Hand-over after the visit on Tuesday.

The customer sells complete mapping kits to survey firms. It fits its own camera, flies each aircraft in and supports it afterwards. It wants an electric fixed-wing mapping drone of 2.5 m span that takes off and lands vertically, because its users work from farm tracks and clearings without a runway. It would take 150 a year.

What it has to do:
- Stay up for 90 minutes with the standard camera, including 3 minutes of hovering, at a survey speed of no more than 22 m/s.
- Carry up to 2 kg. The standard camera weighs 1.2 kg: body 104 x 120 x 72 mm, lens 62 mm across and 42 mm long, four M3 threads at 70 x 80 mm, 12 V, looking straight down.
- Weigh 12.5 kg at take-off with that camera.
- Have full lift of at least 1.3 times the load on the hardest-worked lift drive, with 2 kg on board.
- Stand a 3 g pull-up.
- Run on the packs that the customer already charges: 22.2 V, 25 Ah, 67 x 222 x 76 mm, 2.45 kg. The number is ours to choose.
- Travel in an estate car, with no piece over 1.5 m. One person puts it together in 10 minutes.
- Keep the body 70 mm off the ground, and fly through a shower.
- Be made live and dead by hand with the body closed, from outside every propeller's circle.
- Let users replace a broken wing or landing gear themselves.

Without camera and packs it should cost us no more than about 6,500 euros to build. We are a small plastics shop. Nobody here laminates, and we cannot form panels over about 600 mm long thinner than 1 mm.

## Design

**What 90 minutes and a clearing ask for**

I size for 13 kg, because I doubt that our skins will reach 12.5, and for 13.8 kg with 2 kg on board. Hover then takes 13 x 9.81 / 4 = 32 N a rotor. A 3 g pull-up puts 13 x 9.81 x 3 / 2 = 190 N on each wing, centred about 0.52 m from its root; the heavy payload adds 6%.

A plain multicopter loses at once. Four 16 inch rotors need about 320 W each in theory and 580 W in practice, so 2.3 kW in all. Two packs hold 1,110 Wh, and 80% of that hovers for 23 minutes. A wing must carry the cruise.

**Four fixed rotors and a pusher**

Tilting the front rotors would save the fifth motor, but puts a bearing and an actuator under each 55 N thrust. Fixed rotors need neither. They stand 752 mm apart along two booms and 798 mm across. The booms lean 3.5 degrees outward: each rotor then gives 32 x sin 3.5 = 2 N sideways at 0.376 m, or 0.73 N m of yaw, added to about 0.65 N m of its own reaction torque.

The pusher sits on the tail, which leaves the nose to the pitot tube. Two tail panels at 32.5 degrees do the work of a fin and a tailplane, with two panels to fit instead of three. A tail on the booms would need them longer, to stand clear of the rear rotors.

The wing has about 0.55 m². At 20 m/s it needs a lift coefficient of 0.95; with a maximum of 1.4 it stalls near 16.5 m/s.

**Two packs, in series**

One pack gives only about an hour. Two in parallel would draw 26 A a rotor in hover and about 60 A at full thrust, too much for 40 A connector contacts. In series, at 44.4 V, it is 13 A and about 30 A. The 260 rpm/V lift motors also need this voltage: 22.2 V gives 5,770 rpm unloaded, and hover takes about 7,000.

The packs lie side by side in the nose and the camera under the wing, 10 mm from the estimated centre of gravity at y 80, so changing payload hardly moves the balance. A screwed stop shifts the packs 10 mm either way, which moves the balance by 4.9 / 13 x 10 = 4 mm.

**Wings that come off without tools**

A carbon tube, 20 mm outside and 17 inside, runs through the body and 300 mm into each wing. At 3 g it sees 98 N m / 375 mm³ = 262 MPa. A 16 mm tube with the same wall would see 432 MPa, too close for a roll-wrapped tube. A 12 mm rear tube only sets the incidence; it floats 0.7 mm each way in a slot, so that the two tubes cannot bind. A sprung aluminium slider catches a grooved steel pin as the wing goes home.

Outboard, two carbon strips of 8 x 1.5 mm on a plywood web carry the bending.

**Booms, legs and their screws**

Each boom is one stock carbon tube, 32 x 30 mm and 632 mm long. Its highest stress is at the front screw's post, whose 9 mm hole pierces the tube above and below: 55 N x 344 mm / 480 mm³ = 39 MPa. Even five times that, which lengthwise fibres can see at a hole's edge, stays below the several hundred that such tubes bear. Two thumb screws 130 mm apart hold it under the wing. With only the front rotor pulling, the rear screw takes 55 x 474 / 130 - 55 = 145 N. The screws are M6 and M5, so they cannot be swapped.

Each leg is a hollow nylon blade round a carbon bar of 5 x 12 mm, on four M4 screws. A 50 N side load at the foot gives the bar 8.75 N m / 50 mm³ = 175 MPa. A thin blade under the tail is the third foot. Bonded in, it could not be replaced in the field, so two screws from the left hold its tenon in the tail cone. They form their threads in the tenon, and a new blade brings fresh ones. A 50 N push aft at its foot puts 10 N m / 36 mm = 280 N on the front screw, or 24 MPa in the nylon round it. The same push sideways is harder: the tenon pries on its pocket's edge, 5.5 mm from the screws, and 10 N m / 5.5 mm = 1,800 N, or 900 N each, is close to what their threads in nylon hold. Before release the tenon must reach deeper into the cone, with its screws further from that edge, and then be tested.

**Skins without a laminating room**

Carbon skins would be lighter, but we would have to buy them, and hand lay-up eats the cost aim. Body, wing and tail skins are therefore vacuum-formed ABS, split where they draw freely: 1 mm on body and wings, our limit at that length, 0.7 mm on the tail and 0.5 mm on the control surfaces. Such thin skins need support, so laser-cut plywood ribs, webs and stringers stand under them.

Pods, saddles, tail cone, root ribs and hatch ledges have bosses, sockets and undercuts. At 150 aircraft a year they do not repay injection tools, so they are sintered in PA12, hollow and with ways out for the powder. One pod serves all four corners. Metal is kept for motor plates, firewall, boom posts, propeller clamps and latches.

**What each drive must give**

- Lift rotor: about 480 W at 7,000 rpm is 0.65 N m, against 0.75 rated. With 2 kg on board the front ones need 0.73, so their heating in a 3 minute hover has still to be measured. Full thrust scales to 1.1, against a peak of 1.4.
- Pusher: with a glide ratio of 10, drag is 12.8 N. At 20 m/s and 70% propeller efficiency that is 365 W; at about 5,500 rpm, 0.63 N m against 1.2 rated.
- Aileron: full dynamic pressure at 22 m/s gives 7.3 N at mid-chord, or 0.18 N m at the hinge. Through a 15 mm arm and a 21 mm horn the servo sees 0.13 N m, against 0.2 rated. The ruddervators are smaller.

Motors, controllers, propellers, servos, autopilot and all carbon sections are bought.

**Wires that join as the pieces slide on**

Each wing root and each boom has a floating connector with four 40 A power contacts and five signal contacts. Each rotor has its own fuse and 12 AWG pair. The lift controllers close windows in the booms and the pusher's closes one in the keel, with their fins in the open air. The compass sits under the tail's crown at y 590, far from the hover currents; of the drives' leads only the pusher's pass near it, about 60 mm below.

The arming key breaks the link between the packs. It sits with the safety switch in a well low in the left side, about 145 mm outside the nearest rotor's circle.

**Building and mending it**

Bulkheads and floors are glued up first, then bonded into the left body half and closed with the right one over straps along the seams. Each wing is built up in its lower skin, wired, then closed. In the field the order is joiners, then on each side in turn the wing, the tail panel with its one screw and the boom, then propellers, packs, hatches and, last, the key. A boom, a leg or the tail blade comes off alone, a wing together with its boom.

**Check against the brief**

- Span 2.5 m: met.
- 90 minutes: to be tested. Cruise at 20 m/s takes the pusher's 365 W and about 60 W for losses, camera and electronics; (888 - 116 Wh) / 425 W gives about 109 minutes. At 22 m/s, the survey's speed, the third of the drag that comes from lift shrinks by 1.21 and the rest grows by it, 8% more in all: 425 x 1.1 x 1.08 = 505 W leaves 92, a thin margin on a guessed glide ratio.
- Survey speed up to 22 m/s: to be tested. 20 m/s is only a fifth above the estimated stall. So the survey flies at 22 m/s, a third above it.
- 12.5 kg: missed. My estimate is 13.0 kg, still to be weighed; formed skins are the price of not laminating. The customer must choose: take 13.0 kg, or pay for bought carbon skins on wings and tail, still to be priced, and weighed to see whether they save the half kilo. The body must stay ABS, because carbon would screen the satellite receiver and the radio's aerial inside it.
- 2 kg payload: to be tested. The four rubber mounts see about 15 N each at 3 g, but the aircraft then weighs 13.8 kg.
- Lift reserve 1.3: to be tested. The front rotors carry about 36 N each with 2 kg on board, against an estimated 55 N, or 1.5.
- 3 g: to be tested. The joiner sees 262 MPa, or 278 with 2 kg on board; its maker has to give the tube's bending strength, and the glued joints from its sleeve to the spar still have to be loaded.
- Customer's packs and camera: met for the camera, with its four holes at 70 x 80 mm, its 12 V lead and its lens ending 8 mm inside the belly; open for the packs. Their maker must confirm that the protection boards can break 50.4 V before two are used in series.
- No piece over 1.5 m: met; the body with its pusher is 1.35 m.
- 10 minutes: to be tested. The lift propellers have eight screws and the top hatch eight more, which also slow every change of packs.
- Body 70 mm up: met, 78 mm. The pusher's tip passes only 30 mm above the ground, so it must not run in long grass. The autopilot has still to be set to hold it still until the aircraft has climbed clear, and to stop it again before landing.
- Shower: to be tested. The top hatch is sealed along its sides, the motor controllers are potted and the pods drained, but the cooling slots and the lens hole are open: they need hoods and a soft ring round the lens.
- Live and dead from outside the propellers: missed. Key and switch lie outside the circles, but the hand comes in from the nose, through a gap of about 120 mm between body and rotor circle. They must move to the front of the nose, below the pitot tube, where the circles lie 798 - 406 = 392 mm apart. Their well in the nose cap, their room under the airspeed sensor and the way for the key's longer leads past the packs have still to be worked out.
- Replacing a wing or landing gear: met. Each leg comes off with four screws, the blade under the tail with two. The latch leaves the wing up to 1 mm of play along the span, which can wear the root connector's contacts: the pin's 5.2 mm groove must be cut closer to the 4 mm slider.
- 6,500 euros: not costed. Formed skins, stock tubes, no injection tools and the shared pod serve it, but the bought parts and our own hours have still to be priced.

**Still to settle**

The key in the nose is not yet in the model that follows. That holds up its release, as do the other changes, the costing and the tests above, the customer's choice on weight and the answer on the packs.

design.py (build123d, millimetres) builds the pieces and their assembly, and ends with product, the parts list, where each made piece names the folder of its shop programs. Its other words: bodies: what moves as one, the first standing still; joins: how the copies of a body hold; joints: a tree, each at 0 in the pose drawn; stops: copies that meet at the end of a range; loops: pins that close a linkage; springs: their two ends; order: each copy with the way it comes from, and how far; show: about six seconds of the product at work; yearly: how many are made in a year; spec: the ratings, loads, sizes and flows of such a product; drives: what moves each axis; tools: tool points with their payload; balances: it walks, flies, swims or balances; harnesses: wires and cables with their ends, holds and runs, cut to length. Part 1 of 4:

FILE: design.py
"""Electric survey aircraft of 2.5 m span: four lift rotors on two booms, a tail pusher, two ailerons and a V-tail.

x runs along the span (+x is the aircraft's left), y aft and z up."""

import math
from bisect import bisect
from functools import cache
from typing import NamedTuple

from build123d import *


# ---------------------------------------------------------------- general sizes

BOND = 0.1  # glue line
SKIN_BOND = 0.15  # glue line under a formed skin
CROWN_BED = 0.13  # per cent of the chord: the glue lies thicker under the wing's deep-drawn crown
SEAM = 0.09  # each formed half stops this far from its parting plane
SINTER_PLAY = 0.25  # a side, where something slides in a sintered piece
WING_SKIN, TAIL_SKIN, FLAP_SKIN, COVER_T = 1, 0.7, 0.5, 0.8
LINER, LINER_LAP = 1, 8  # sintered straps and flanges under the fuselage's seams, and their lap on each skin
PLY = 3  # bulkheads, floors and spar webs
RIB = 2
CLIP_WALL, CLIP_L, CLIP_MOUTH = 1.2, 6, 4  # cable clips: the wires are pressed in one by one
CLEAR = {2: 2.2, 2.2: 2.5, 2.9: 3.2, 3: 3.4, 4: 4.5, 5: 5.5, 6: 6.6}  # clearance hole for each screw
PITCH = {2: 0.4, 3: 0.5, 4: 0.7, 5: 0.8, 6: 1, 8: 1.25}
PILOT = {2.2: 1.7, 2.9: 2.3}  # holes for thread-forming screws
INSERT = {3: 4, 4: 6}  # length of the heat-set insert for each thread

# ---------------------------------------------------------------- fuselage

# Rows of a body: y, half width, keel, crown, fullness above and below the widest line (2 is an ellipse).
HULL = (
    (-375, 0, 164, 164, 2.1, 2.1),
    (-350, 40, 139, 190, 2.1, 2.2),
    (-320, 57, 124, 208, 2.2, 2.3),
    (-280, 71, 110, 224, 2.3, 2.6),
    (-220, 84, 96, 242, 2.4, 3.0),
    (-140, 95, 86, 259, 2.4, 3.2),
    (-40, 102, 80, 273, 2.4, 3.2),
    (60, 104, 78, 280, 2.4, 3.2),
    (160, 100, 82, 280, 2.4, 3.2),
    (260, 91, 95, 277, 2.4, 3.1),
    (380, 75, 123, 272, 2.3, 2.7),
    (500, 58, 156, 267, 2.2, 2.3),
    (640, 40, 188, 262, 2, 2),
    (760, 29, 203, 259, 2, 2),
    (885, 25, 208, 258, 2, 2),
)
HULL_WALL = 1
HULL_INSIDE = HULL_WALL + SKIN_BOND
NOSE_Y, NOSE_Z = HULL[0][0], HULL[0][2]
STERN_Y, STERN_Z = HULL[-1][0], (HULL[-1][2] + HULL[-1][3]) / 2
NOSE_SEAM = -292
NOSE_LIP = 13
CONE_SEAM = 640  # the tail cone is a piece of its own
CONE_WALL, CONE_LIP = 1.2, 16
BULKHEADS = (0, 263, 468)  # front faces; the payload bay between the first two is 260 long
HATCH_LINE = ((-330, 166), (-243, 178), (-170, 208), (-50, 245), (40, 266), (260, 262), (506, 246), (506, 310))  # y, z
HATCH_BLEND, HATCH_CORNER, HATCH_GAP = 150, 10, 0.3
BELLY_LINE = ((BULKHEADS[0] + PLY / 2, 50), (BULKHEADS[0] + PLY / 2, 102), (BULKHEADS[1] + PLY / 2, 102), (BULKHEADS[1] + PLY / 2, 50))
FRONT_SCREW = (-252, 20)  # y, and degrees above the widest line
NOSE_SCREW = (NOSE_SEAM - 8, -54)
# Bows under the hatches: the bulkhead's face that carries it, its screws' y and their angle.
BOWS = {
    "middle": (BULKHEADS[0], -37, 61),
    "cross": (BULKHEADS[1], BULKHEADS[1] - 8, 64),
    "rear": (BULKHEADS[2], 460, 63),
    "belly front": (BULKHEADS[0] + PLY, BULKHEADS[0] + 11, -72),
    "belly rear": (BULKHEADS[1], BULKHEADS[1] - 8, -72),
}
BOW_EDGE, EAR_END = 6, FRONT_SCREW[0] + 9
SEAL_T, SEAL_BED = 2.5, 1.55  # the foam tape, and the depth of its groove
# The sill's section: round the hull from the hatch's edge toward the crown, and inward from the skin
SILL = ((-LINER_LAP, 0), (0.8, 0), (0.8, SEAL_BED), (4.4, SEAL_BED), (4.4, 0), (5.6, 0), (5.6, 5), (4.4, 5), (4.4, 2.5), (-0.2, 2.5), (-0.2, LINER), (-LINER_LAP, LINER))
SEAL = ((1.1, SEAL_BED - SEAL_T), (4.1, SEAL_BED - SEAL_T), (4.1, SEAL_BED), (1.1, SEAL_BED))  # the hatch squeezes it by a third
SILL_Y = (EAR_END + BOND, 127, HATCH_LINE[-1][0] - LINER_LAP)  # the ends of its two lengths
DOME_Y, DOME_TOP, DOME_D = 204, 286, 50  # bump over the satellite receiver
VENTS = [(y, z) for y in (-150, 370) for z in ((106, 117) if y < 0 else (144, 156))]  # cooling air in and out
VENT = (36, 6.5)
# A well low in the left side, reached from the nose and outside all rotor discs, holds the safety switch and the arming key
WELL, WELL_CORNER, WELL_FLOOR, WELL_AT = (84, 22), 5, 2, Location(Plane((66, -78, 108), (0, 1, 0), (1, 0, 0)))
SWITCH_AT, SWITCH_D, SWITCH_L = WELL_AT * Pos(-26, 0, 0), 8, 16
KEY_FLANGE, KEY_SCREWS, KEY_SOCKET_L = (44, 14, 2), 36, 14
KEY_AT = WELL_AT * Pos(17, 0, KEY_FLANGE[2])
FLOOR_Z, SHELF_Z, TRAY_Z = 124, 219, 168  # undersides of battery floor, avionics shelf and power tray
TAB_W = 16
FLOOR_TAB_X, SHELF_TAB_X, TRAY_TAB_X = 26, 50, 22
FIREWALL_D, FIREWALL_T, FIREWALL_SPIGOT, FIREWALL_BORE, FIREWALL_DEPTH, FIREWALL_EYE = 52, 3, 46, 40, 17, 14
FIREWALL_SCREW_BACK, FIREWALL_SCREW_R, FIREWALL_SCREW_ANGLES = 11, 24.8, (90, 210, 330)
FIREWALL_LEAD_IN = 0.8
LEAD_HOLE_R, LEAD_HOLE_D = 14, 11
KEEL_CLIP_Y, KEEL_CLIP_BORE = (600, 515), 10  # for the pusher's leads
SKID = ((204, 796, 74, 9), (100, 836, 44, 7), (5, 871, 19, 5))  # z, leading edge, chord, thickness
SKID_TENON = ((-4, 4), (804, 846), (203.5, 215))
SKID_SCREWS = (8, (812, 838), 209.5)  # x of their seats, y, z

# ---------------------------------------------------------------- wings and tails

FOIL_STATIONS = (0, 1.25, 5, 10, 20, 30, 40, 50, 60, 70, 80, 90, 100)  # per cent of the chord
EDGE = 0.7  # half the trailing edge's thickness


class Panel(NamedTuple):
    """A tapered flying surface: x from its root, y from the root's leading edge, z from its chord plane."""

    length: float
    root_chord: float
    end_chord: float
    sweep: float  # the leading edge's set-back at the end
    upper: tuple  # ordinates, per cent of the chord
    lower: tuple
    skin: float
    flap: float  # the control surface runs from here to the end
    hinge: float  # share of the chord
    throw: float  # degrees each way
    horn: float  # along the hinge, from the control surface's inner end
    reach: float  # from the hinge forward to the servo's axis
    tip: tuple  # rows: x, leading edge, chord, rise, roll


# The tips are pieces of their own
WING = Panel(
    1023, 268, 183, 58,
    (0, 2.2, 4.6, 6.5, 8.5, 9.3, 9.3, 8.6, 7.3, 5.55, 3.7, 1.85, 0),
    (0, 1.5, 2.6, 3.2, 3.4, 3.2, 2.82, 2.35, 1.88, 1.41, 0.94, 0.47, 0),
    WING_SKIN, 520, 0.76, 20, 100, 50,
    ((1050, 62, 178, 1, 4), (1076, 73, 167, 6, 11), (1099, 94, 145, 13, 22), (1117, 123, 116, 22, 31), (1131, 161, 78, 32, 38), (1139, 199, 40, 39, 42), (1143, 228, 11, 43, 44)),
)
TAIL_FOIL = (0, 1.6, 3.0, 3.9, 4.8, 5.0, 4.8, 4.3, 3.55, 2.7, 1.8, 0.9, 0)
TAIL = Panel(
    279, 200, 126, 92, TAIL_FOIL, TAIL_FOIL, TAIL_SKIN, 21, 0.71, 25, 37, 73,
    ((299, 99, 120, 0, 0), (315, 113, 107, 0, 0), (327, 137, 83, 0, 0), (334, 172, 48, 0, 0), (337, 208, 12, 0, 0)),
)
INCIDENCE, DIHEDRAL, TAIL_RISE = 2.5, 0.8, 32.5
ROOT_AT = Pos(107, -6, 232) * Rot(-INCIDENCE, 0, 0)  # the root seam, square to the joiners
WING_IN_ROOT = Rot(0, -DIHEDRAL, 0)
WING_AT = ROOT_AT * WING_IN_ROOT
TAIL_STUB = 41
TAIL_AT = Pos(0, 654, 230) * Rot(0, -TAIL_RISE, 0) * Pos(TAIL_STUB, 0, 0)
SKIN_START = 0.5
FAIRING = ((0, 0, 0, 1), (-8, 1, 2, 1), (-16, 5, 7, 1.02), (-25, 13, 17, 1.06), (-38, 30, 40, 1.08))  # x, growth forward and aft, thickness factor
FAIRING_WALL = 1.6
FAIRING_LAND, FAIRING_RIM_Y = 1.2, (-4, 2, 10, *range(20, 260, 20))
RIDGE_X = -4.6  # the low ridge beside the latch button
RIDGE = ((64, 0, 23.5, 23.5, 2, 2), (72, 2.8, 20.5, 27.5, 2, 2), (88, 4, 19.5, 29.5, 2, 2), (108, 3.6, 20, 28.5, 2, 2), (130, 0.8, 21.5, 23.3, 2, 2))
JOINER_WALLS = (1.5, 1)
JOINERS = ((92, 10.7, 20, 300), (178, 6.9, 12, 20))  # y, z, diameter, reach into the wing
JOINER_FLOAT = 0.7  # each way along the chord, in the root rib's slot: the rear joiner only sets the incidence
CRADLE_L, CRADLE_H = 40, 14  # root and boom rib reach along the main sleeve, and tie it to the spar web
SLEEVE_WALL, SLEEVE_PLAY = 0.5, 0.1
ROOT_RIB, TIP_SPIGOT, TIP_WALL = 15, 12, 1
SPAR_Y, CAP_W, CAP_T = 109, 8, 1.5
SPAR_X = (3, WING.length - TIP_SPIGOT - 1)  # web and caps are let into the root rib
CAP_BED = {1: (0.6, SKIN_BOND), -1: (SKIN_BOND, SKIN_BOND)}  # glue over the upper and the lower cap, at root and tip
SPAR_LAP_Z = 6  # ribs and web are halved into each other at this height
WING_RIBS, TAIL_RIB = (100, WING.flap - 2, 780), 195
STRINGER_H, STRINGER_BED, STRINGER_START = 6, {1: 0.19, -1: SKIN_BOND}, ROOT_RIB + 0.5
LOOM_CLIPS, LOOM_CLIP_BORE, LOOM_CLIP_H, LOOM_CLIP_FOOT = ((64, 137), (140, 138), (220, 141)), 12, 7.5, 14  # on the lower skin: x, y
NOSE_ROD_D = {WING: 4, TAIL: 3}  # lies in the leading edge's seam, and aligns both skins
TAIL_ROD_Y, TAIL_ROD_D, TAIL_ROD_X = 105, 8, (-32, 200)
TAIL_PIN_Y, TAIL_PIN_D, TAIL_PIN_L = 22, 4, 20
TAIL_SCREW, TAIL_SCREW_SEAT = (6.5, 68), 10.4
TONGUE = ((-2, 11.5), (TAIL_SCREW[1] - 6, TAIL_SCREW[1] + 6), (-3, 3))
TAIL_PLUG_Y, TAIL_PLUG = 45, (11.7, 5.5, 9)  # MR30 connector
FLAP_GAP, HINGE_GAP, FLAP_NOSE, FLAP_ROUND = 1.5, 0.6, 36, 2  # the nose leans back by 36 degrees
STRIP_W, STRIP_T = 18, 0.3  # aramid hinge

LATCH_Y, LATCH_Z, LATCH_TRAVEL = 70, 10.5, 2.4
LATCH_PIN_D, LATCH_NECK_D, LATCH_TIP_D, LATCH_THREAD = 8, 4.5, 2.5, 7
LATCH_PIN_STEPS = (1.5, 6.7, 8, 14)  # neck from, neck to, cone from, tip
LATCH_SLOT = (1, 1.5)  # for a screwdriver
SLIDER_X, SLIDER_W, SLIDER_Z = (2, 6), 16, (3, 27.5)
SLIDER_EYE, SLIDER_KEEPER_Z = (9, 9.4), 20
SPRING_D, SPRING_WIRE, SPRING_FITTED, SPRING_FREE = 4, 0.5, 9.5, 11.5

# D-sub shell B, 9W4: two power contacts for each rotor, and five signal contacts
DSUB_FLANGE, DSUB_SCREWS, DSUB_SHELL, DSUB_BODY, DSUB_MATED = (53, 12.5, 1), 47, (38.4, 7.8, 6), (41, 10.5, 4.5), 6.4
DSUB_CUP, DSUB_CUP_D, DSUB_ELBOW, DSUB_BOSS = 8, 4.6, (5.2, 2.6), 7  # an angled cup ends this far aside, and behind the body
DSUB_BACK = -DSUB_FLANGE[2] - DSUB_BODY[2]
DSUB_PINS = {**{f"A{k}": (x, 0) for k, x in enumerate((-13.7, -6.9, 6.9, 13.7), 1)}, **{str(k + 3): (1.4 * k, 1.4 * (-1) ** k) for k in range(-2, 3)}}
ROOT_PLUG = Location(Plane((0, 142, 8), (0, 1, 0), (1, 0, 0)))

# ---------------------------------------------------------------- servos and linkages

SERVO_BODY = ((-37, -5), (-23, 7), (-5, 5))
SERVO_EARS, SERVO_EAR_T = ((-21, -27), (-21, 11)), 1.6
SERVO_Z, SERVO_ARM, SPLINE_D = 6, 15, 6
COVER = ((-45, 9), (-33, 17))
COVER_SCREWS = [(x, y) for x in (COVER[0][0] + 4.5, COVER[0][1] - 4.5) for y in (COVER[1][0] + 4.5, COVER[1][1] - 4.5)]
COVER_CORNER, FRAME_RIM, FRAME_H = 4, 2.5, 13.8
HORN_T, HORN_PIN, HORN_TAB = 2, (4, -21), (13, 25)
LINK_HOLE, CLEVIS_L, CLEVIS_W, CLEVIS_ROD = 2.05, 15, 6, 9

# ---------------------------------------------------------------- booms

BOOM_Z, BOOM_ROLL = 205, 3.5
BOOM_AT = Pos(399, 0, BOOM_Z) * Rot(0, BOOM_ROLL, 0)
WING_IN_BOOM = BOOM_AT.inverse() * WING_AT
ROTOR_Y = (-278, 474)
POD = (
    (-43, 0, -1, -1, 2.2, 2.1),
    (-38, 19, -10, 7, 2.3, 2.1),
    (-28, 31, -15, 12, 2.5, 2.2),
    (-12, 39, -18, 16, 2.7, 2.2),
    (2, 40, -19, 17, 2.7, 2.2),
    (16, 36.5, -18.5, 17, 2.6, 2.2),
    (30, 27, -17.5, 17, 2.4, 2.1),
    (43, 19, -16.4, 16.4, 2.1, 2),
    (60, 16, -16, 16, 2, 2),
    (85, 16, -16, 16, 2, 2),
)
SADDLE = (
    (-45, 17, -17, 17, 2, 2),
    (-22, 17.5, -17.3, 18.8, 2.1, 2.1),
    (-4, 18, -17.5, 25, 2.8, 2.3),
    (14, 18, -17.5, 32, 3.6, 2.5),
    (60, 18, -17.5, 31, 4, 2.5),
    (185, 18, -17.5, 29, 4, 2.5),
    (214, 17.6, -17.3, 24, 3, 2.2),
    (241, 17, -17, 17, 2, 2),
)
ARMS_AT = (BOOM_AT * Pos(0, ROTOR_Y[0], 0), BOOM_AT * Pos(0, ROTOR_Y[1], 0) * Rot(0, 0, 180))
BOOM_WALL, COLLAR_L, SPIGOT_L, SPIGOT_WALL = 1.1, 16, 35, 1.4
BOOM_TUBE, TUBE_END = (32, 30), POD[-2][0]  # one stock carbon tube runs from pod to pod
TUBE_Y = (ROTOR_Y[0] + TUBE_END, ROTOR_Y[1] - TUBE_END)
POD_RECESS, POD_FLOOR, POD_LEAD_HOLE = 62, -5.5, (12, 8)
POD_UNDER = POD_FLOOR - 2
MOTOR_PLATE_D, MOTOR_PLATE_T = 60, 1.5
MOTOR_Z = POD_FLOOR + MOTOR_PLATE_T
MOTOR_SCREW_Z = POD_FLOOR - 3
BOOM_X, BOOM_RIB_W, BOOM_RIB_WEB, BOOM_RIB_FLANGE = 293, 36, 3, 1.4  # on the wing; the rib is as wide as the saddle
# Where the stringers of each length end, and their share of the chord under the upper (1) or on the lower (-1) skin
STRINGERS = {
    "Long": (WING_RIBS[2] + RIB, ((0.59, 1),)),
    "Short": (WING_RIBS[1] + RIB / 2, ((0.18, 1), (0.72, 1))),
    "Root": (BOOM_X - BOOM_RIB_W / 2 - 0.5, ((0.18, -1), (0.62, -1))),
}
BOOM_SCREWS = ((72, 22.6, 0, 6, 35), (202, 12.8, 5.5, 5, 20))  # on the wing: y, seat, top of the post, thread, length; neither screw fits the other's place
KNOB_D, KNOB_H, BOOM_BOSS_D = 13, 12, 13
BOOM_POST_D, BOOM_POST_L, BOOM_POST_HEAD, BOOM_POST_THREAD, BOOM_POST_LEAD_IN = 9, 45, (15, 2), 16, 0.7
BOOM_PLUG, PLINTH = Location(Plane((BOOM_X, 142, 1.5), (0, 1, 0), (0, 0, -1))), (56, 14)  # the plug stands on a plinth, which enters the wing
FOOT_D, FOOT_Y = 8, (27, 69)
FOOT_Z = -(BOOM_Z - FOOT_D / 2) / math.cos(math.radians(BOOM_ROLL))
SHOE = ((-16, 16), (29, 102), (-26, -21))
LEG = ((SHOE[2][0] + 1, 34, 66, 18), (-50, 34.5, 60, 13), (-80, 35.2, 52.5, 10.8), (-110, 36, 45, 9.5), (-155, 37, 33.5, 7.8), (FOOT_Z, 38, 22, 5.5))  # z, leading edge, chord, thickness
LEG_TENON, LEG_SCREWS = ((-5, 5), (38, 55.5), (-22, -18)), (23, (36, 80))
LEG_WALL = 1.2  # the blade is hollow behind its spar
LEG_SPAR = ((-2.5, 2.5), (42, 54), (-158, LEG_TENON[2][1]))  # carbon bar
LIFT_ESC, LIFT_ESC_AT, LIFT_ESC_SCREW, LIFT_ESC_PADS = (18, 56, 13), Pos(0, 145, -20), 33, 6
POD_DOWEL = (3, 6)  # keeps and clocks the pod in the tube
BUNG_L, BUNG_BORE, BUNG_Y = 8, 7, (101, (-72, 42), (220, 274))  # foam bungs hold the leads: from each rotor's axis, then ahead of the plug and behind it

# ---------------------------------------------------------------- drives


class Motor(NamedTuple):
    """A brushless outrunner: its base lies on z = 0 and its propeller seats at the top."""

    d: float
    height: float
    base: float  # the base's thickness
    stator: float
    bolt_circle: float
    bolt: float
    shaft: float
    bearing: tuple  # outside diameter, width
    poles: int
    slots: int


LIFT_MOTOR = Motor(57, 34, 7, 50, 25, 3, 6, (13, 5), 14, 12)
PUSH_MOTOR = Motor(50, 62, 7, 41, 30, 4, 8, (16, 5), 14, 12)
PROP_R, PROP_PILOT, PROP_SCREWS = 203, 4, 12
LIFT_PITCH, LIFT_HUB, PROP_PLATE_T = 137, (24, 6), 2  # 16 x 5.4 inch
PUSH_PITCH, PUSH_HUB, PUSH_WASHER_T = 254, (28, 14), 3  # 16 x 10 inch
PUSH_WASHER_D, PUSH_WASHER_HOLE = 24, 8.4
BLADE = ((0.04, 14, 3), (0.16, 24, 3.6), (0.33, 38, 3.4), (0.55, 35, 2.6), (0.78, 26, 1.9), (0.93, 17, 1.3), (1, 6, 0.8))  # share of the radius, chord, thickness
PUSHER_AT = Location(Plane((0, STERN_Y, STERN_Z), (1, 0, 0), (0, 1, 0)))

# ---------------------------------------------------------------- equipment

PACK, PACK_Y, DIVIDER_T = (67, 222, 76), -125, 2  # 6S5P: three rows of ten upright 21700 cells
PACK_X = (PACK[0] + DIVIDER_T) / 2
PACK_AT = Pos(PACK_X, PACK_Y, FLOOR_Z + PLY)
PACK_SOCKET_Y, PACK_PLUG, PACK_POLES = 44, (26, 22, 13), 13
PACK_STOP, PACK_TRIM, STOP_SCREW_Y = (70, 3, 10), 10, -256  # the packs go this much forward or aft to trim the balance
T_NUT = (5.5, 15, 1)  # barrel, flange, its thickness
KEY_WAY = (80, -20)  # hole in the battery floor
STRAP_Y, STRAP_W, STRAP_T = (-186, -120), 20, 1
POST_H, POST_D, POST_PEG, BOARD_T, BOARD_CORNER = 7, 7, 5, 1.6, 3
SIGNAL_BOARD, SIGNAL_HOLES = (88, 56), (79, 47)
SIGNAL_AT = Pos(0, 131, SHELF_Z + PLY + POST_H)
POWER_BOARD, POWER_HOLES = (90, 150), (80, 140)
PACK_LEADS, PACK_LEAD_PITCH, PACK_LEAD_HOLE = (-14, -66), 14, 4.4
FUSE_PEG, FUSES = 2.4, ((15, -35), (15, -22), (-15, -35), (-15, -22), (-15, -9))  # holders for ATO blade fuses: four rotors and the pusher
POWER_AT = Pos(0, 347, TRAY_Z + PLY + POST_H)
AUTOPILOT, AUTOPILOT_PAD = (84, 45, 16), 3
AUTOPILOT_AT = Pos(0, 42, SHELF_Z + PLY + AUTOPILOT_PAD)
AUTOPILOT_PORTS = {  # x, y, pins
    "power": (-21, 15, 6), "motors": (0, 15, 7), "servos": (21, 15, 8), "receiver": (-30, 0, 10),
    "compass": (33, 0, 4), "pitot": (-20, -15, 4), "safety": (-8, -15, 3), "radio": (24, -15, 5),
}
RADIO, RADIO_PORT, RADIO_AT = (44, 30, 12), (-6, -9, 5), Pos(65.5, 48, SHELF_Z + PLY)
PITOT_WAY, CAMERA_WAY = (-14, 9), (20, 197)  # holes in the shelf
TIE_X, TIE_Y, TIE_BRIDGE = -78, (45, 130, 215), 8
GPS_D, GPS_H, GPS_SEAT = 44, 14, 261
COMPASS, COMPASS_AT = (20, 24, 7), Pos(0, 590, 259) * Rot(180, 0, 0)
# The pusher's controller closes a panel in the keel, with its fins in the open air.
PUSH_ESC, PUSH_ESC_SCREW, PUSH_ESC_FIN, PUSH_ESC_AT = (36, 62, 14), 36, 8, Pos(0, 385, 126.5) * Rot(14.5, 0, 0)
KEEL_PANEL, FEED_WAY = (90, 6), (-58, 338)  # its length and its rim's height over the controller's seat; slot in the power tray
PITOT_D, PITOT_OUT, PITOT_BOSS, PITOT_SENSOR = 4, 1.5, 22, 24
CAMERA, CAMERA_Y, LENS_D, LENS_L, CAMERA_SCREWS = (104, 120, 72), 90, 62, 42, (70, 80)
DAMPERS, DAMPER_D, DAMPER_H = (126, 130), 10, 15
CAMERA_PLATE, LENS_HOLE = (140, 146), LENS_D + 8
CAMERA_PORT = Pos(CAMERA_WAY[0], CAMERA[1] / 2, -22) * Rot(-90, 0, 0)
CAMERA_AT = Pos(0, CAMERA_Y, SHELF_Z - DAMPER_H - PLY)


# ================================================================ places


def spot(place, x=0, y=0, z=0):
    """A point given in a place's own frame, as the frame round it sees it."""
    return (place * Pos(x, y, z)).position


def way(place, x=0, y=0, z=0):
    return spot(place, x, y, z) - place.position


def across(v):
    return Vector(-Vector(v).X, Vector(v).Y, Vector(v).Z)


def pair(*places, flip="x"):
    """The places on the left, then their twins on the right; flip names the piece's own axis that is turned round."""
    planes = [Plane(place) for place in places]
    sign = lambda axis: -1 if flip == axis else 1
    return [*places, *(Location(Plane(across(p.origin), across(p.x_dir) * sign("x"), across(p.z_dir) * sign("z"))) for p in planes)]


def about(size, middle=0):
    return middle - size / 2, middle + size / 2


def grown(spans, by):
    return [(low - by, high + by) for low, high in spans]


def corners(size):
    return [(x, y) for x in about(size[0]) for y in about(size[1])]


def bolt_places(motor):
    return [Rot(0, 0, 45 + 90 * k) * Pos(motor.bolt_circle / 2, 0, 0) for k in range(4)]


ALONG_X, ALONG_Y, OVER = Rot(0, 90, 0), Rot(-90, 0, 0), Rot(180, 0, 0)  # these turn z to +x, +y and -z


# ================================================================ features


def block(xs, ys, zs, at=Location(), r=0, mode=Mode.ADD):
    """A rectangle, with corners of radius r, extruded between two heights."""
    with BuildSketch(Plane(at).offset(zs[0])) as outline:
        with Locations((sum(xs) / 2, sum(ys) / 2)):
            if r:
                RectangleRounded(xs[1] - xs[0], ys[1] - ys[0], r)
            else:
                Rectangle(xs[1] - xs[0], ys[1] - ys[0])
    extrude(outline.sketch, amount=zs[1] - zs[0], mode=mode)


def post(d, zs, *places, mode=Mode.ADD):
    """A round boss between two heights, at each place."""
    add([Solid.make_cylinder(d / 2, zs[1] - zs[0], Plane(p).offset(zs[0])) for p in places or [Location()]], mode=mode)


def bore(d, zs, *places):
    post(d, zs, *places, mode=Mode.SUBTRACT)


def insert_holes(thread, *places):
    """Seats for heat-set inserts, with room behind for the screw's tip."""
    bore(thread + 1, (-INSERT[thread] - 7, 2), *places)


def through(knots, rows, t):
    """The row at t on smooth curves through the given rows."""

    def slope(i, j):
        a, b = max(i - 1, 0), min(i, len(knots) - 2)
        ha, hb = knots[a + 1] - knots[a], knots[b + 1] - knots[b]
        before, after = (rows[a + 1][j] - rows[a][j]) / ha, (rows[b + 1][j] - rows[b][j]) / hb
        return (before * hb + after * ha) / (ha + hb) if before and after else 0

    k = min(max(bisect(knots, t) - 1, 0), len(knots) - 2)
    h = knots[k + 1] - knots[k]
    s = (t - knots[k]) / h
    return [
        (1 + 2 * s) * (1 - s) ** 2 * a + s * (1 - s) ** 2 * h * slope(k, j) + s * s * (3 - 2 * s) * b + s * s * (s - 1) * h * slope(k + 1, j)
        for j, (a, b) in enumerate(zip(rows[k], rows[k + 1]))
    ]


# ================================================================ lofted bodies along y

SIDE_STEPS = 20


def run_of(rows, y):
    """Distance along a body, stretched at a round nose so that its curves stay smooth there."""
    return math.sqrt(y - rows[0][0]) if rows[0][1] == 0 else (y - rows[0][0]) / 20


@cache
def body_row(rows, y):
    return through([run_of(rows, r[0]) for r in rows], [r[1:] for r in rows], run_of(rows, y))


def body_point(rows, y, angle):
    half, keel, crown, above, below = body_row(rows, y)
    c, s = math.cos(math.radians(angle)), math.sin(math.radians(angle))
    n = above if s > 0 else below
    r = (abs(c) ** n + abs(s) ** n) ** (-1 / n)
    return Vector(half * r * c, y, (keel + crown) / 2 + (crown - keel) / 2 * r * s)


def body_normal(rows, y, angle):
    along = body_point(rows, y + 0.02, angle) - body_point(rows, y - 0.02, angle)
    return along.cross(body_point(rows, y, angle + 0.1) - body_point(rows, y, angle - 0.1)).normalized()


def inner_point(rows, y, angle, inset):
    n = body_normal(rows, y, angle)
    return body_point(rows, y, angle) - Vector(n.X, 0, n.Z) * (inset / (1 - n.Y**2))


def body_section(rows, y, inset=0.0):
    points = [inner_point(rows, y, 180 * k / SIDE_STEPS - 90, inset) for k in range(SIDE_STEPS + 1)]
    ends = [Vector((points[1] - points[0]).length, 0, 0), Vector(-(points[-1] - points[-2]).length, 0, 0)]
    side = Edge.make_spline(points, ends, parameters=list(range(SIDE_STEPS + 1)), scale=False)
    return Wire([side, side.mirror(Plane.YZ)])


@cache
def body(rows, y0, y1, inset=0.0, stations=32):
    """The solid between two stations, inset from the outer surface."""
    a, b = run_of(rows, y0), run_of(rows, y1)
    count = max(math.ceil((b - a) / run_of(rows, rows[-1][0]) * stations), 2)
    runs = [a + (b - a) * k / count for k in range(count + 1)]
    return Solid.make_loft([body_section(rows, rows[0][0] + (u * u if rows[0][1] == 0 else 20 * u), inset) for u in runs])


def hull(inset=0.0):
    """The fuselage, carried on past both of its seams."""
    return body(HULL, NOSE_SEAM - 30 - inset, CONE_SEAM + 60 + inset, inset, 64)


def on_hull(y, angle):
    """Left and right places on the fuselage's surface, z pointing out."""
    return pair(Location(Plane(body_point(HULL, y, angle), z_dir=body_normal(HULL, y, angle))))


def hull_angle(y, z, inset=0.0):
    """The angle at which the fuselage's section reaches that height."""
    low, high = -90, 90
    while high - low > 0.001:
        middle = (low + high) / 2
        low, high = (middle, high) if inner_point(HULL, y, middle, inset).Z < z else (low, middle)
    return middle


def hull_half_width(y, z):
    """Half the width inside the fuselage at that height."""
    return inner_point(HULL, y, hull_angle(y, z, HULL_INSIDE), HULL_INSIDE).X


def bow_screws(name):
    return on_hull(*BOWS[name][1:])


UNDER_SKIN = Pos(0, 0, -HULL_INSIDE - 0.2)  # from a screw's seat to its insert


# ================================================================ aerofoils along x

FOIL_STEPS = 16


def planform(panel, x):
    """Leading edge and chord at x."""
    share = x / panel.length
    return panel.sweep * share, panel.root_chord + (panel.end_chord - panel.root_chord) * share


def ordinate(panel, chord, share, side):
    table = panel.upper if side > 0 else panel.lower
    per_cent = through([math.sqrt(s / 100) for s in FOIL_STATIONS], [(v,) for v in table], math.sqrt(share))[0]
    return side * (per_cent * chord / 100 + EDGE * share)


def surface(panel, x, y, side):
    """The point of the upper (1) or lower (-1) surface at x, y."""
    lead, chord = planform(panel, x)
    return Vector(x, y, ordinate(panel, chord, (y - lead) / chord, side))


def at_share(panel, x, share, side=1):
    lead, chord = planform(panel, x)
    return surface(panel, x, lead + chord * share, side)


def foil_side(panel, lead, chord, side, inset=0.0, stop=1.0, fat=1.0):
    """One side of a section in the plane x = 0, from the leading edge to the share stop of the chord."""
    point = lambda u: Vector(0, lead + chord * u * u, fat * ordinate(panel, chord, u * u, side))
    points = [Vector(0, lead + inset, 0)]
    for k in range(1, FOIL_STEPS + 1):
        u = math.sqrt(stop) * k / FOIL_STEPS
        along = (point(u) - point(u - 0.001)).normalized()
        y, z = point(u).Y + side * inset * along.Z, point(u).Z - side * inset * along.Y
        if u < 0.2 and inset > 0:  # a thick wall leaves a small round nose inside
            y, z = max(y, lead + inset + 0.3 * chord * u * u), side * max(side * z, 0.3 * side * point(u).Z)
        points.append(Vector(0, y, z))
    ends = [Vector(0, 0, points[1].Z), points[-1] * 1.5 - points[-2] * 2 + points[-3] * 0.5]
    return Edge.make_spline(points, ends, parameters=list(range(FOIL_STEPS + 1)), scale=False)


def foil(panel, lead, chord, inset=0.0, stop=1.0, fat=1.0):
    upper, lower = (foil_side(panel, lead, chord, side, inset, stop, fat) for side in (1, -1))
    return Wire([upper, Edge.make_line(upper @ 1, lower @ 1), lower])


def inner_foil(panel, x, stop, wall=0.0):
    """The section that is bonded into the skins at x."""
    bedded = tuple(v - CROWN_BED * (v / max(WING.upper)) ** 4 for v in panel.upper)
    return foil(panel._replace(upper=bedded) if panel is WING else panel, *planform(panel, x), panel.skin + SKIN_BOND + wall, stop)


@cache
def room(panel, x0, x1, wall=0.0, stop=0.9):
    """The space inside a panel's skins, or inside a wall that lines them."""
    return Solid.make_loft([Pos(x, 0, 0) * inner_foil(panel, x, stop, wall) for x in (x0, x1)])


@cache
def half_panel(panel, side, x0, x1, inset=0.0, skirt=4):
    """The solid under one surface of a panel, with a drafted skirt past the chord plane."""
    sections = []
    for x in (x0, x1):
        curve = foil_side(panel, *planform(panel, x), side, inset)
        rim = [curve @ 1, Vector(0, (curve @ 1).Y + skirt / 10, -side * skirt), Vector(0, (curve @ 0).Y - skirt / 10, -side * skirt), curve @ 0]
        sections.append(Pos(x, 0, 0) * Wire([curve, *(Edge.make_line(a, b) for a, b in zip(rim, rim[1:]))]))
    return Solid.make_loft(sections)


def blade(rows, *hollow):
    """An upright streamlined strut through rows of z, leading edge, chord and thickness; or its inside, for a wall and a share of the chord."""
    return Solid.make_loft([Pos(0, 0, z) * ALONG_X * foil(TAIL, lead, chord, *hollow, fat=10 * thick / chord) for z, lead, chord, thick in rows])


@cache
def flap_place(panel):
    """A control surface's frame on its panel: x along the hinge, z = 0 its upper face."""
    start, end = (at_share(panel, x, panel.hinge) for x in (panel.flap, panel.length))
    return Location(Plane(start, end - start, (end - start).cross(at_share(panel, panel.flap, 1) - start)))


def in_flap(panel, x, share, side=1):
    return spot(flap_place(panel).inverse(), *at_share(panel, x, share, side))


def hinge_length(panel):
    return in_flap(panel, panel.length, panel.hinge).X


@cache
def cover_place(panel):
    """The servo cover's frame on its panel: x parallel to the hinge, the origin under the servo's arm."""
    flap = flap_place(panel)
    axis = way(flap, x=1)
    forward = axis.cross(Vector(0, 0, 1)).normalized()
    horn = spot(flap, panel.horn)
    inboard = axis * (sum(COVER[0]) / 2)
    front, rear = (surface(panel, *tuple(horn + inboard + forward * (panel.reach - y))[:2], -1) for y in SERVO_BODY[1])
    origin = front + (rear - front).normalized() * -SERVO_BODY[1][0]
    return Location(Plane(origin + axis * (horn - origin).dot(axis), axis, axis.cross(rear - front)))


def servo_place(panel):
    return cover_place(panel) * Pos(0, 0, SERVO_Z)


def link_places(panel):
    """The clevises at the servo arm and at the horn: x along the pushrod, z along the pin."""
    arm, horn = spot(servo_place(panel), z=-SERVO_ARM), spot(flap_place(panel), panel.horn, *HORN_PIN)
    axis = way(flap_place(panel), x=1)
    return Location(Plane(arm, horn - arm, axis)), Location(Plane(horn, arm - horn, axis))


def pushrod_length(panel):
    arm, horn = link_places(panel)
    return round((horn.position - arm.position).length) - 2 * CLEVIS_ROD


def servo_angle(panel, throw):
    """The servo's angle at which the control surface stands at throw."""
    servo = servo_place(panel).inverse()
    rod = (spot(servo * flap_place(panel), panel.horn, *HORN_PIN) - Vector(0, 0, -SERVO_ARM)).length
    pin = spot(servo * flap_place(panel) * Rot(throw, 0, 0), panel.horn, *HORN_PIN)
    return math.degrees(math.atan2(pin.Y, -pin.Z) - math.acos((SERVO_ARM**2 + pin.length**2 - rod**2) / (2 * SERVO_ARM * pin.length)))


@cache
def cap_line(side):
    """The ends of a spar cap's outer face: the straight line that lies closest under the skin."""
    shares = [k / 10 for k in range(11)]
    heights = [min(side * surface(WING, SPAR_X[0] + (SPAR_X[1] - SPAR_X[0]) * s, y, side).Z for y in about(CAP_W, SPAR_Y)) for s in shares]
    proud = max(heights[0] + (heights[-1] - heights[0]) * s - h for s, h in zip(shares, heights))
    return [Vector(x, SPAR_Y, side * (h - proud - WING.skin - bed)) for x, h, bed in zip(SPAR_X, (heights[0], heights[-1]), CAP_BED[side])]


def cap_place(side):
    start, end = cap_line(side)
    return Location(Plane((start + end) / 2 - Vector(0, 0, side * CAP_T / 2), end - start, (end - start).cross(Vector(0, 1, 0))))


def stringer_place(share, side):
    """At a stringer's root end, on the edge that is bonded to the skin: x along it, y into the wing."""
    start, end = (at_share(WING, x, share, side) for x in (STRINGER_START, WING.length))
    inward = (at_share(WING, STRINGER_START, share + 0.001, side) - start).cross(end - start) * side
    return Location(Plane(start, end - start, (end - start).cross(inward))) * Pos(0, WING_SKIN + STRINGER_BED[side], 0)


def stringer_places(*names):
    return [stringer_place(*line) for name in names for line in STRINGERS[name][1]]


@cache
def nose_rod_centre(panel, x):
    """Where the rod in the leading edge touches both skins."""
    reach = panel.skin + SKIN_BOND + NOSE_ROD_D[panel] / 2
    sides = [foil_side(panel, *planform(panel, x), side) for side in (1, -1)]
    centre = Vector(0, planform(panel, x)[0] + 2 * reach, 0)
    for _ in range(60):
        upper, lower = (side.distance_to(centre) - reach for side in sides)
        centre += Vector(0, -(upper + lower) / 2, (upper - lower) / 2)
    return centre + Vector(x, 0, 0)


def nose_rod_ends(panel):
    return [nose_rod_centre(panel, x) for x in (STRINGER_START + 0.5, panel.length - TIP_SPIGOT - 1)]


def nose_rod_place(panel):
    start, end = nose_rod_ends(panel)
    return Location(Plane(start, z_dir=end - start))


def nose_rod_length(panel):
    start, end = nose_rod_ends(panel)
    return math.floor((end - start).length)


def hinge_spar_place(panel):
    """The upright web ahead of the hinge: x along it, y up."""
    start, end = (Vector(x, at_share(panel, x, panel.hinge).Y) for x in (panel.flap, panel.length))
    return Location(Plane(start, end - start, (end - start).cross(Vector(0, 0, 1)))) * Pos(0, 0, HINGE_GAP + 0.2 + RIB / 2)


# ================================================================ fuselage


def hatch_profile(grow=0.0):
    """The top hatch seen from the side, as y and z."""
    with BuildSketch() as profile:
        Polygon(*HATCH_LINE, (HATCH_LINE[0][0], HATCH_LINE[-1][1]), align=None)
        fillet([v for v in profile.vertices() if HATCH_LINE[0][0] + 1 < v.X < HATCH_LINE[-1][0] - 1], HATCH_BLEND)
        fillet(profile.vertices().sort_by_distance((*HATCH_LINE[-2], 0))[0], HATCH_CORNER)
        if grow:
            offset(amount=grow)
    return profile.sketch


def belly_profile(grow=0.0):
    with BuildSketch() as profile:
        Polygon(*BELLY_LINE[::-1], align=None)
        fillet(profile.vertices().sort_by(Axis.Y)[-2:], HATCH_CORNER)
        if grow:
            offset(amount=grow)
    return profile.sketch


def keel_profile(grow=0.0):
    """The controller's panel seen from the side, as y and z."""
    with BuildSketch() as profile:
        with Locations(tuple(spot(PUSH_ESC_AT, z=KEEL_PANEL[1] - 25))[1:]):
            RectangleRounded(KEEL_PANEL[0] + 2 * grow, 50 + 2 * grow, HATCH_CORNER + grow, rotation=PUSH_ESC_AT.orientation.X)
    return profile.sketch


def side_holes(hand):
    """Openings in the left (1) or right (-1) side, as y and z: joiner sleeves, the wing's leads, the vents and the switch well."""
    with BuildSketch() as holes:
        for y, z, d, _ in JOINERS:
            with Locations(tuple(spot(ROOT_AT, 0, y, z))[1:]):
                Circle(d / 2 + SLEEVE_WALL + SKIN_BOND)
        with Locations(tuple(spot(ROOT_AT * ROOT_PLUG))[1:]):
            RectangleRounded(DSUB_BODY[0], 15, 4)
        with Locations(*VENTS):
            SlotOverall(*VENT)
        if hand > 0:
            with Locations(tuple(WELL_AT.position)[1:]):
                RectangleRounded(*WELL, WELL_CORNER)
    return holes.sketch


@cache
def hull_shell():
    with BuildPart() as shell:
        add(hull())
        add(hull(HULL_WALL), mode=Mode.SUBTRACT)
        block(about(300), (NOSE_SEAM + SEAM, CONE_SEAM - SEAM), (0, 300), mode=Mode.INTERSECT)
    return shell.part


def fuselage_side(hand):
    with BuildPart() as half:
        add(hull_shell())
        split(bisect_by=Plane.YZ.offset(SEAM))
        with BuildSketch(Plane.YZ.offset(-1)):
            add([hatch_profile(HATCH_GAP), belly_profile(HATCH_GAP), keel_profile(HATCH_GAP), side_holes(hand)])
        extrude(amount=120, mode=Mode.SUBTRACT)
    return half.part


def make_left_fuselage_half():
    return fuselage_side(1)


def make_right_fuselage_half():
    return mirror(fuselage_side(-1), Plane.YZ)


def domed_hull(inset=0.0):
    """The fuselage with the bump over the satellite receiver."""
    top = Vector(0, DOME_Y, DOME_TOP - inset)
    with BuildPart() as domed:
        with Locations(top):
            Cone(DOME_D / 2 + 6 - inset, DOME_D / 2 - inset, 20, align=(Align.CENTER, Align.CENTER, Align.MAX))
        fillet(domed.edges().sort_by(Axis.Z)[-1], 4 - inset)
        add(hull(inset))
        fillet([e for e in domed.edges().filter_by(GeomType.BSPLINE) if all((e @ t - top).length < DOME_D for t in (0, 0.5, 1))], 1 + inset)
    return domed.part


def hatch_screws():
    return [*on_hull(*FRONT_SCREW), *bow_screws("middle"), *bow_screws("cross"), *bow_screws("rear")]


def belly_screws():
    return [*bow_screws("belly front"), *bow_screws("belly rear")]


def make_top_hatch():
    with BuildPart() as hatch:
        add(domed_hull())
        add(domed_hull(HULL_WALL), mode=Mode.SUBTRACT)
        split(bisect_by=Plane.ZX.offset(NOSE_SEAM + HATCH_GAP))
        extrude(Plane.YZ * hatch_profile(), amount=120, both=True, mode=Mode.INTERSECT)
        bore(CLEAR[3], (-4, 2), *hatch_screws())
    return hatch.part


def make_belly_hatch():
    with BuildPart() as hatch:
        add(hull_shell())
        extrude(Plane.YZ * belly_profile(), amount=120, both=True, mode=Mode.INTERSECT)
        bore(LENS_HOLE, (60, 110), Pos(0, CAMERA_Y, 0))
        bore(CLEAR[3], (-4, 2), *belly_screws())
    return hatch.part


def make_nose_cap():
    pitot = Pos(0, NOSE_Y, NOSE_Z) * ALONG_Y
    with BuildPart() as cap:
        add(body(HULL, NOSE_Y + 0.3, NOSE_SEAM - SEAM))
        with BuildPart(mode=Mode.SUBTRACT):
            add(body(HULL, NOSE_Y + 4, NOSE_SEAM + 1, HULL_WALL))
            bore(PITOT_D + 5, (0, PITOT_BOSS), pitot)
        bore(PITOT_D + 2 * BOND, (-1, PITOT_BOSS + 1), pitot)
        bore(CLEAR[3], (-4, 2), *on_hull(*NOSE_SCREW))
    return cap.part


def make_nose_frame():
    """The front bulkhead, with the lip under the nose seam and two ears for the hatch."""
    screws = [*on_hull(*FRONT_SCREW), *on_hull(*NOSE_SCREW)]
    ear_z = screws[0].position.Z
    with BuildPart() as frame:
        add(body(HULL, NOSE_SEAM - NOSE_LIP, EAR_END, HULL_INSIDE))
        with BuildPart(mode=Mode.SUBTRACT):
            add(body(HULL, NOSE_SEAM - NOSE_LIP - 1, EAR_END + 1, HULL_INSIDE + CONE_WALL))
            block((-90, 90), (NOSE_SEAM, NOSE_SEAM + PLY), (90, 240), mode=Mode.SUBTRACT)
            bore(9, (-7.5, 0), *screws)
        with BuildPart(mode=Mode.SUBTRACT):
            block((-90, 90), (NOSE_SEAM + NOSE_LIP, EAR_END + 1), (80, ear_z - 15))
            block((-90, 90), (NOSE_SEAM + NOSE_LIP, EAR_END + 1), (ear_z + 8, 250))
        with BuildSketch(Plane.XZ.offset(-NOSE_SEAM)):
            with Locations((0, 171)):
                Ellipse(54, 38)
            add(tab_slots(FLOOR_TAB_X, FLOOR_Z))
        extrude(amount=PLY + 0.5, both=True, mode=Mode.SUBTRACT)
        insert_holes(3, *(p * UNDER_SKIN for p in screws))
    return frame.part


@cache
def edge_angle(y):
    """The angle at which the top hatch's edge crosses the section at y."""
    heights = [p.Y for edge in hatch_profile().edges() for p in edge.find_intersection_points(Edge.make_line((y, 0), (y, 300)))]
    return hull_angle(y, min(heights))


def sill_point(y, run, depth):
    angle = edge_angle(y)
    per_degree = (body_point(HULL, y, angle + 0.5) - body_point(HULL, y, angle - 0.5)).length
    return inner_point(HULL, y, angle + run / per_degree, HULL_INSIDE + depth)


def along_hatch(section, y0, y1):
    """A section lofted along the hatch's left edge."""
    count = round((y1 - y0) / 20)
    with BuildPart() as strip:
        add(Solid.make_loft([Wire.make_polygon([sill_point(y0 + (y1 - y0) * k / count, *p) for p in section]) for k in range(count + 1)]))
    return strip.part


def make_left_front_sill():
    """Stiffens the opening's edge, carries the hatch and holds its seal."""
    return along_hatch(SILL, SILL_Y[0], SILL_Y[1] - BOND)


def make_left_rear_sill():
    return along_hatch(SILL, SILL_Y[1], SILL_Y[2] - BOND)


def make_left_hatch_seal():
    return along_hatch(SEAL, SILL_Y[0], SILL_Y[2] - BOND)


def make_right_front_sill():
    return mirror(make_left_front_sill(), Plane.YZ)


def make_right_rear_sill():
    return mirror(make_left_rear_sill(), Plane.YZ)


def make_right_hatch_seal():
    return mirror(make_left_hatch_seal(), Plane.YZ)


def keel_strap(y0, y1):
    """Both halves lap onto it, so that their seam is aligned and bonded in shear."""
    with BuildPart() as strap:
        block(about(2 * LINER_LAP), (y0, y1), (70, body_row(HULL, max(y0, y1, key=abs))[1] + 10))
        add(body(HULL, y0 - 1, y1 + 1, HULL_INSIDE, 64), mode=Mode.INTERSECT)
        add(body(HULL, y0 - 2, y1 + 2, HULL_INSIDE + LINER, 64), mode=Mode.SUBTRACT)
    return strap.part


def make_front_keel_strap():
    return keel_strap(NOSE_SEAM + NOSE_LIP + 0.5, BULKHEADS[0] - BOND)


def cable_clip(bore):
    """An open ring round the x axis, with its mouth upward."""
    with BuildPart() as ring:
        with BuildSketch(Plane.YZ):
            Circle(bore / 2 + CLIP_WALL)
            Circle(bore / 2, mode=Mode.SUBTRACT)
            Rectangle(CLIP_MOUTH, bore, align=(Align.CENTER, Align.MIN), mode=Mode.SUBTRACT)
        extrude(amount=CLIP_L / 2, both=True)
    return ring.part


def keel_clips():
    inset = HULL_INSIDE + LINER + (KEEL_CLIP_BORE + CLIP_WALL) / 2
    return [Location(Plane(inner_point(HULL, y, -90, inset), (1, 0, 0), -body_normal(HULL, y, -90))) * Rot(0, 0, 90) for y in KEEL_CLIP_Y]


def make_rear_keel_strap():
    with BuildPart() as strap:
        add(keel_strap(BULKHEADS[2] + PLY + BOND, CONE_SEAM - CONE_LIP - 0.5))
        add([place * cable_clip(KEEL_CLIP_BORE) for place in keel_clips()])
    return strap.part


def make_crown_strap():
    """The sill under the hatch's rear end, the strap under the seam behind it, and the compass's seat."""
    y0, y1 = SILL_Y[2], CONE_SEAM - CONE_LIP - 0.5
    with BuildPart() as strap:
        block(about(2 * LINER_LAP), (y0, y1), (250, 280))
        block(about(130), (y0, y0 + 2 * LINER_LAP), (HATCH_LINE[-2][1] - LINER_LAP, 280))
        add(body(HULL, y0 - 2, y1 + 2, HULL_INSIDE + LINER, 64), mode=Mode.SUBTRACT)
        block(about(2 * LINER_LAP - 2), about(COMPASS[1]), (-6, 0), at=COMPASS_AT)
        add(body(HULL, y0 - 1, y1 + 1, HULL_INSIDE, 64), mode=Mode.INTERSECT)
    return strap.part


def push_esc_screws():
    return [PUSH_ESC_AT * Pos(0, y, -2) * OVER for y in about(2 * PUSH_ESC_SCREW)]

def make_controller_panel():
    """Fills the opening in the keel, and runs on under the seam to both bulkheads."""
    y0, y1 = BULKHEADS[1] + PLY + BOND, BULKHEADS[2] - BOND
    base = (about(PUSH_ESC[0] + 5), about(2 * PUSH_ESC_SCREW + 9))
    with BuildPart() as flush:
        extrude(Plane.YZ * keel_profile(), amount=80, both=True)
        add(body(HULL, y0, y1, 0, 64), mode=Mode.INTERSECT)
    with BuildPart() as panel:
        extrude(Plane.YZ * keel_profile(LINER_LAP / 2), amount=80, both=True)
        block(about(2 * LINER_LAP), (y0, y1), (80, 160))
        add(body(HULL, y0 - 1, y1 + 1, HULL_INSIDE, 64), mode=Mode.INTERSECT)
        add(flush.part)
        with BuildPart(mode=Mode.SUBTRACT):
            add(body(HULL, y0 - 2, y1 + 2, HULL_INSIDE + LINER, 64))
            block(*grown(base, 1.5), (-6, 2.5), at=PUSH_ESC_AT, r=5, mode=Mode.SUBTRACT)
            bore(8, (-11, 0), *push_esc_screws())
        with BuildPart(mode=Mode.SUBTRACT):
            block(*base, (-8, 0), at=PUSH_ESC_AT, r=4)
            block(about(PUSH_ESC[0] + 1), about(PUSH_ESC[1] + 1), (-1, 12), at=PUSH_ESC_AT, r=2)
            post(PILOT[2.9], (-12, 0), *push_esc_screws())
    return panel.part


def key_screws():
    return [KEY_AT * Pos(x, 0, 0) for x in about(KEY_SCREWS)]


def make_switch_well():
    mouth, y = [about(size) for size in WELL], WELL_AT.position.Y
    with BuildPart() as well:
        block(*grown(mouth, LINER_LAP / 2), (-15, 40), at=WELL_AT, r=WELL_CORNER + LINER_LAP / 2)
        add(body(HULL, y - 60, y + 60, HULL_INSIDE + LINER), mode=Mode.SUBTRACT)
        block(*grown(mouth, 1.2), (-WELL_FLOOR, 39), at=WELL_AT, r=WELL_CORNER + 1.2)
        post(7.5, (-12, -KEY_FLANGE[2]), *key_screws())
        add(body(HULL, y - 59, y + 59, HULL_INSIDE), mode=Mode.INTERSECT)
        with BuildPart(mode=Mode.SUBTRACT):
            block(*mouth, (0, 41), at=WELL_AT, r=WELL_CORNER)
            block(*grown([about(PACK_PLUG[0]), about(PACK_PLUG[2])], SINTER_PLAY), (-13, 0), at=KEY_AT)
            post(PILOT[2.9], (-11, 0), *key_screws())
            post(SWITCH_D + 2 * SINTER_PLAY, (-4, 1), SWITCH_AT)
    return well.part


def tab_slots(x, z):
    with BuildSketch() as slots:
        with Locations((-x, z + PLY / 2), (x, z + PLY / 2)):
            Rectangle(TAB_W + 2 * BOND, PLY + 2 * BOND)
    return slots.sketch


def bulkhead(index, windows, floors):
    """A plywood frame, notched for the sills. Windows are width, bottom, top and corner radius; floors are tab place and height."""
    y = BULKHEADS[index]
    fitted = y + PLY if index else y  # the face at which the fuselage is narrower
    runs, depths = zip(*SILL)
    (low, high), floor = grown([(min(runs), max(runs))], 0.9)[0], max(depths) + 0.3
    notch = [sill_point(y + PLY / 2, *p) for p in ((low, -3), (high, -3), (high, floor), (low, floor))]
    with BuildPart() as frame:
        extrude(Face(Pos(0, y - fitted, 0) * body_section(HULL, fitted, HULL_WALL + BOND)), amount=PLY, dir=(0, 1, 0))
        with BuildSketch(Plane.XZ.offset(-y)):
            Polygon(*((p.X, p.Z) for p in notch), align=None)
            mirror(about=Plane.YZ)
            for width, bottom, head, radius in windows:
                with Locations((0, (bottom + head) / 2)):
                    RectangleRounded(width, head - bottom, radius)
            add([tab_slots(*place) for place in floors])
        extrude(amount=2 * PLY, both=True, mode=Mode.SUBTRACT)
    return frame.part


def make_front_bulkhead():
    return bulkhead(0, [(110, 94, 116, 10), (176, 136, 213, 16), (110, 229, 256, 12)], [(FLOOR_TAB_X, FLOOR_Z), (SHELF_TAB_X, SHELF_Z)])


def make_middle_bulkhead():
    return bulkhead(1, [(126, 112, 160, 22), (156, 179, 211, 12), (112, 228, 251, 11)], [(SHELF_TAB_X, SHELF_Z), (TRAY_TAB_X, TRAY_Z), (0, GPS_SEAT)])


def make_rear_bulkhead():
    return bulkhead(2, [(88, 176, 246, 22), (24, 153.5, 166, 6)], [(TRAY_TAB_X, TRAY_Z)])


def floor_outline(y0, y1, z, tab_x):
    """A floor that fits the fuselage between two bulkheads, with two tabs at each end."""
    ys = [y0 + (y1 - y0) * k / 6 for k in range(7)]
    side = [(min(hull_half_width(y, z), hull_half_width(y, z + PLY)), y) for y in ys]
    with BuildSketch() as outline:
        with BuildLine():
            Spline(*side)
            Polyline(side[-1], (0, y1), (0, y0), side[0])
        make_face()
        with Locations((tab_x, y0), (tab_x, y1)):
            Rectangle(TAB_W, 2 * PLY)
        mirror(about=Plane.YZ)
    return outline.sketch


def strap_slots(half_width, ys):
    with BuildSketch() as slots:
        with Locations(*((x, y) for x in about(2 * half_width + STRAP_T) for y in ys)):
            SlotOverall(STRAP_W + 4, 3, rotation=90)
    return slots.sketch


def board_posts(board_at, holes):
    return [board_at * Pos(x, y, 0) for x, y in corners(holes)]


def make_battery_floor():
    with BuildPart() as floor:
        with BuildSketch():
            add(floor_outline(NOSE_SEAM + PLY, BULKHEADS[0], FLOOR_Z, FLOOR_TAB_X))
            with Locations((-56, NOSE_SEAM), (56, NOSE_SEAM)):  # clear of the nose frame's lip
                Rectangle(40, 2 * NOSE_LIP + 2, mode=Mode.SUBTRACT)
            add(strap_slots(PACK_X + PACK[0] / 2, STRAP_Y), mode=Mode.SUBTRACT)
            with Locations((0, PACK_Y + 5)), GridLocations(2 * PACK_X - 7, 68, 2, 3):
                RectangleRounded(42, 54, 8, mode=Mode.SUBTRACT)
            with Locations(KEY_WAY):
                RectangleRounded(19, 24, 7, mode=Mode.SUBTRACT)
            with Locations((0, STOP_SCREW_Y)):
                Circle(T_NUT[0] / 2, mode=Mode.SUBTRACT)
        extrude(amount=PLY)
    return floor.part


def make_avionics_shelf():
    with BuildPart() as shelf:
        with BuildSketch():
            add(floor_outline(BULKHEADS[0] + PLY, BULKHEADS[1], SHELF_Z, SHELF_TAB_X))
            with Locations(PITOT_WAY, CAMERA_WAY):
                RectangleRounded(26, 20, 6, mode=Mode.SUBTRACT)
            with Locations(*((TIE_X, y) for y in TIE_Y)), GridLocations(TIE_BRIDGE, 0, 2, 1):
                SlotOverall(7, 3, rotation=90, mode=Mode.SUBTRACT)
            for x, y, width, length in ((-57, 90, 20, 104), (66, 107, 36, 72), (0, 84, 72, 24), (0, 236, 56, 32), (-34, 190, 56, 36), (62, 190, 38, 36)):
                with Locations((x, y)):
                    RectangleRounded(width, length, 8, mode=Mode.SUBTRACT)
            with Locations((0, SIGNAL_AT.position.Y)):
                RectangleRounded(56, 40, 8, mode=Mode.SUBTRACT)
                with Locations(*corners(SIGNAL_HOLES)):
                    Circle(POST_PEG / 2 + BOND, mode=Mode.SUBTRACT)
            with Locations((0, CAMERA_Y)), Locations(*corners(DAMPERS)):
                Circle(CLEAR[3] / 2, mode=Mode.SUBTRACT)
        extrude(amount=PLY)
    return shelf.part


def make_power_tray():
    with BuildPart() as tray:
        with BuildSketch():
            add(floor_outline(BULKHEADS[1] + PLY, BULKHEADS[2], TRAY_Z, TRAY_TAB_X))
            with Locations((0, POWER_AT.position.Y)):
                RectangleRounded(62, 130, 10, mode=Mode.SUBTRACT)
                with Locations(*corners(POWER_HOLES)):
                    Circle(POST_PEG / 2 + BOND, mode=Mode.SUBTRACT)
            with Locations(FEED_WAY, across(FEED_WAY)):  # the pusher's feed, and cooling air
                SlotOverall(64, 18, rotation=90, mode=Mode.SUBTRACT)
            with Locations((0, 443)):
                RectangleRounded(84, 30, 10, mode=Mode.SUBTRACT)
        extrude(amount=PLY)
    return tray.part


def make_receiver_plate():
    reach = BULKHEADS[1] - DOME_Y
    with BuildPart() as plate:
        with BuildSketch():
            Circle(GPS_D / 2)
            Rectangle(2 * TAB_W, reach, align=(Align.CENTER, Align.MIN))
            Rectangle(TAB_W, reach + PLY, align=(Align.CENTER, Align.MIN))
        extrude(amount=PLY)
    return plate.part


def make_camera_plate():
    with BuildPart() as plate:
        with BuildSketch():
            RectangleRounded(*CAMERA_PLATE, 7)
            RectangleRounded(50, 90, 10, mode=Mode.SUBTRACT)
            with Locations((-54, 0), (54, 0)):
                SlotOverall(90, 14, rotation=90, mode=Mode.SUBTRACT)
            with Locations(*corners(DAMPERS), *corners(CAMERA_SCREWS)):
                Circle(CLEAR[3] / 2, mode=Mode.SUBTRACT)
        extrude(amount=PLY)
    return plate.part


def bow(name, lap=5, depth=18):
    """A ledge under a hatch with two threaded bosses, past which it runs on by lap."""
    face, screw_y, _ = BOWS[name]
    sense = 1 if screw_y > face else -1
    y0, y1 = sorted((face, screw_y + sense * BOW_EDGE))
    screws = bow_screws(name)
    x, _, z = screws[0].position
    with BuildPart() as ledge:
        add(body(HULL, y0, y1, HULL_INSIDE))
        block(about(2 * (x + lap)), (y0 - 1, y1 + 1), about(2 * depth, z), mode=Mode.INTERSECT)
        with BuildPart(mode=Mode.SUBTRACT):
            add(body(HULL, y0 + 2 * sense, y1 + 2 * sense, HULL_INSIDE + 2))
            bore(9, (-7.5, 0), *screws)
        add(body(HULL, y0 - 3, y1 + 3, HULL_INSIDE + 9), mode=Mode.SUBTRACT)
        insert_holes(3, *(p * UNDER_SKIN for p in screws))
    return ledge.part


def make_middle_hatch_bow():
    return bow("middle")


def make_cross_bow():
    """Holds the hatch down on its seals against the suction over the wing."""
    return bow("cross")


def make_rear_hatch_bow():
    return bow("rear")
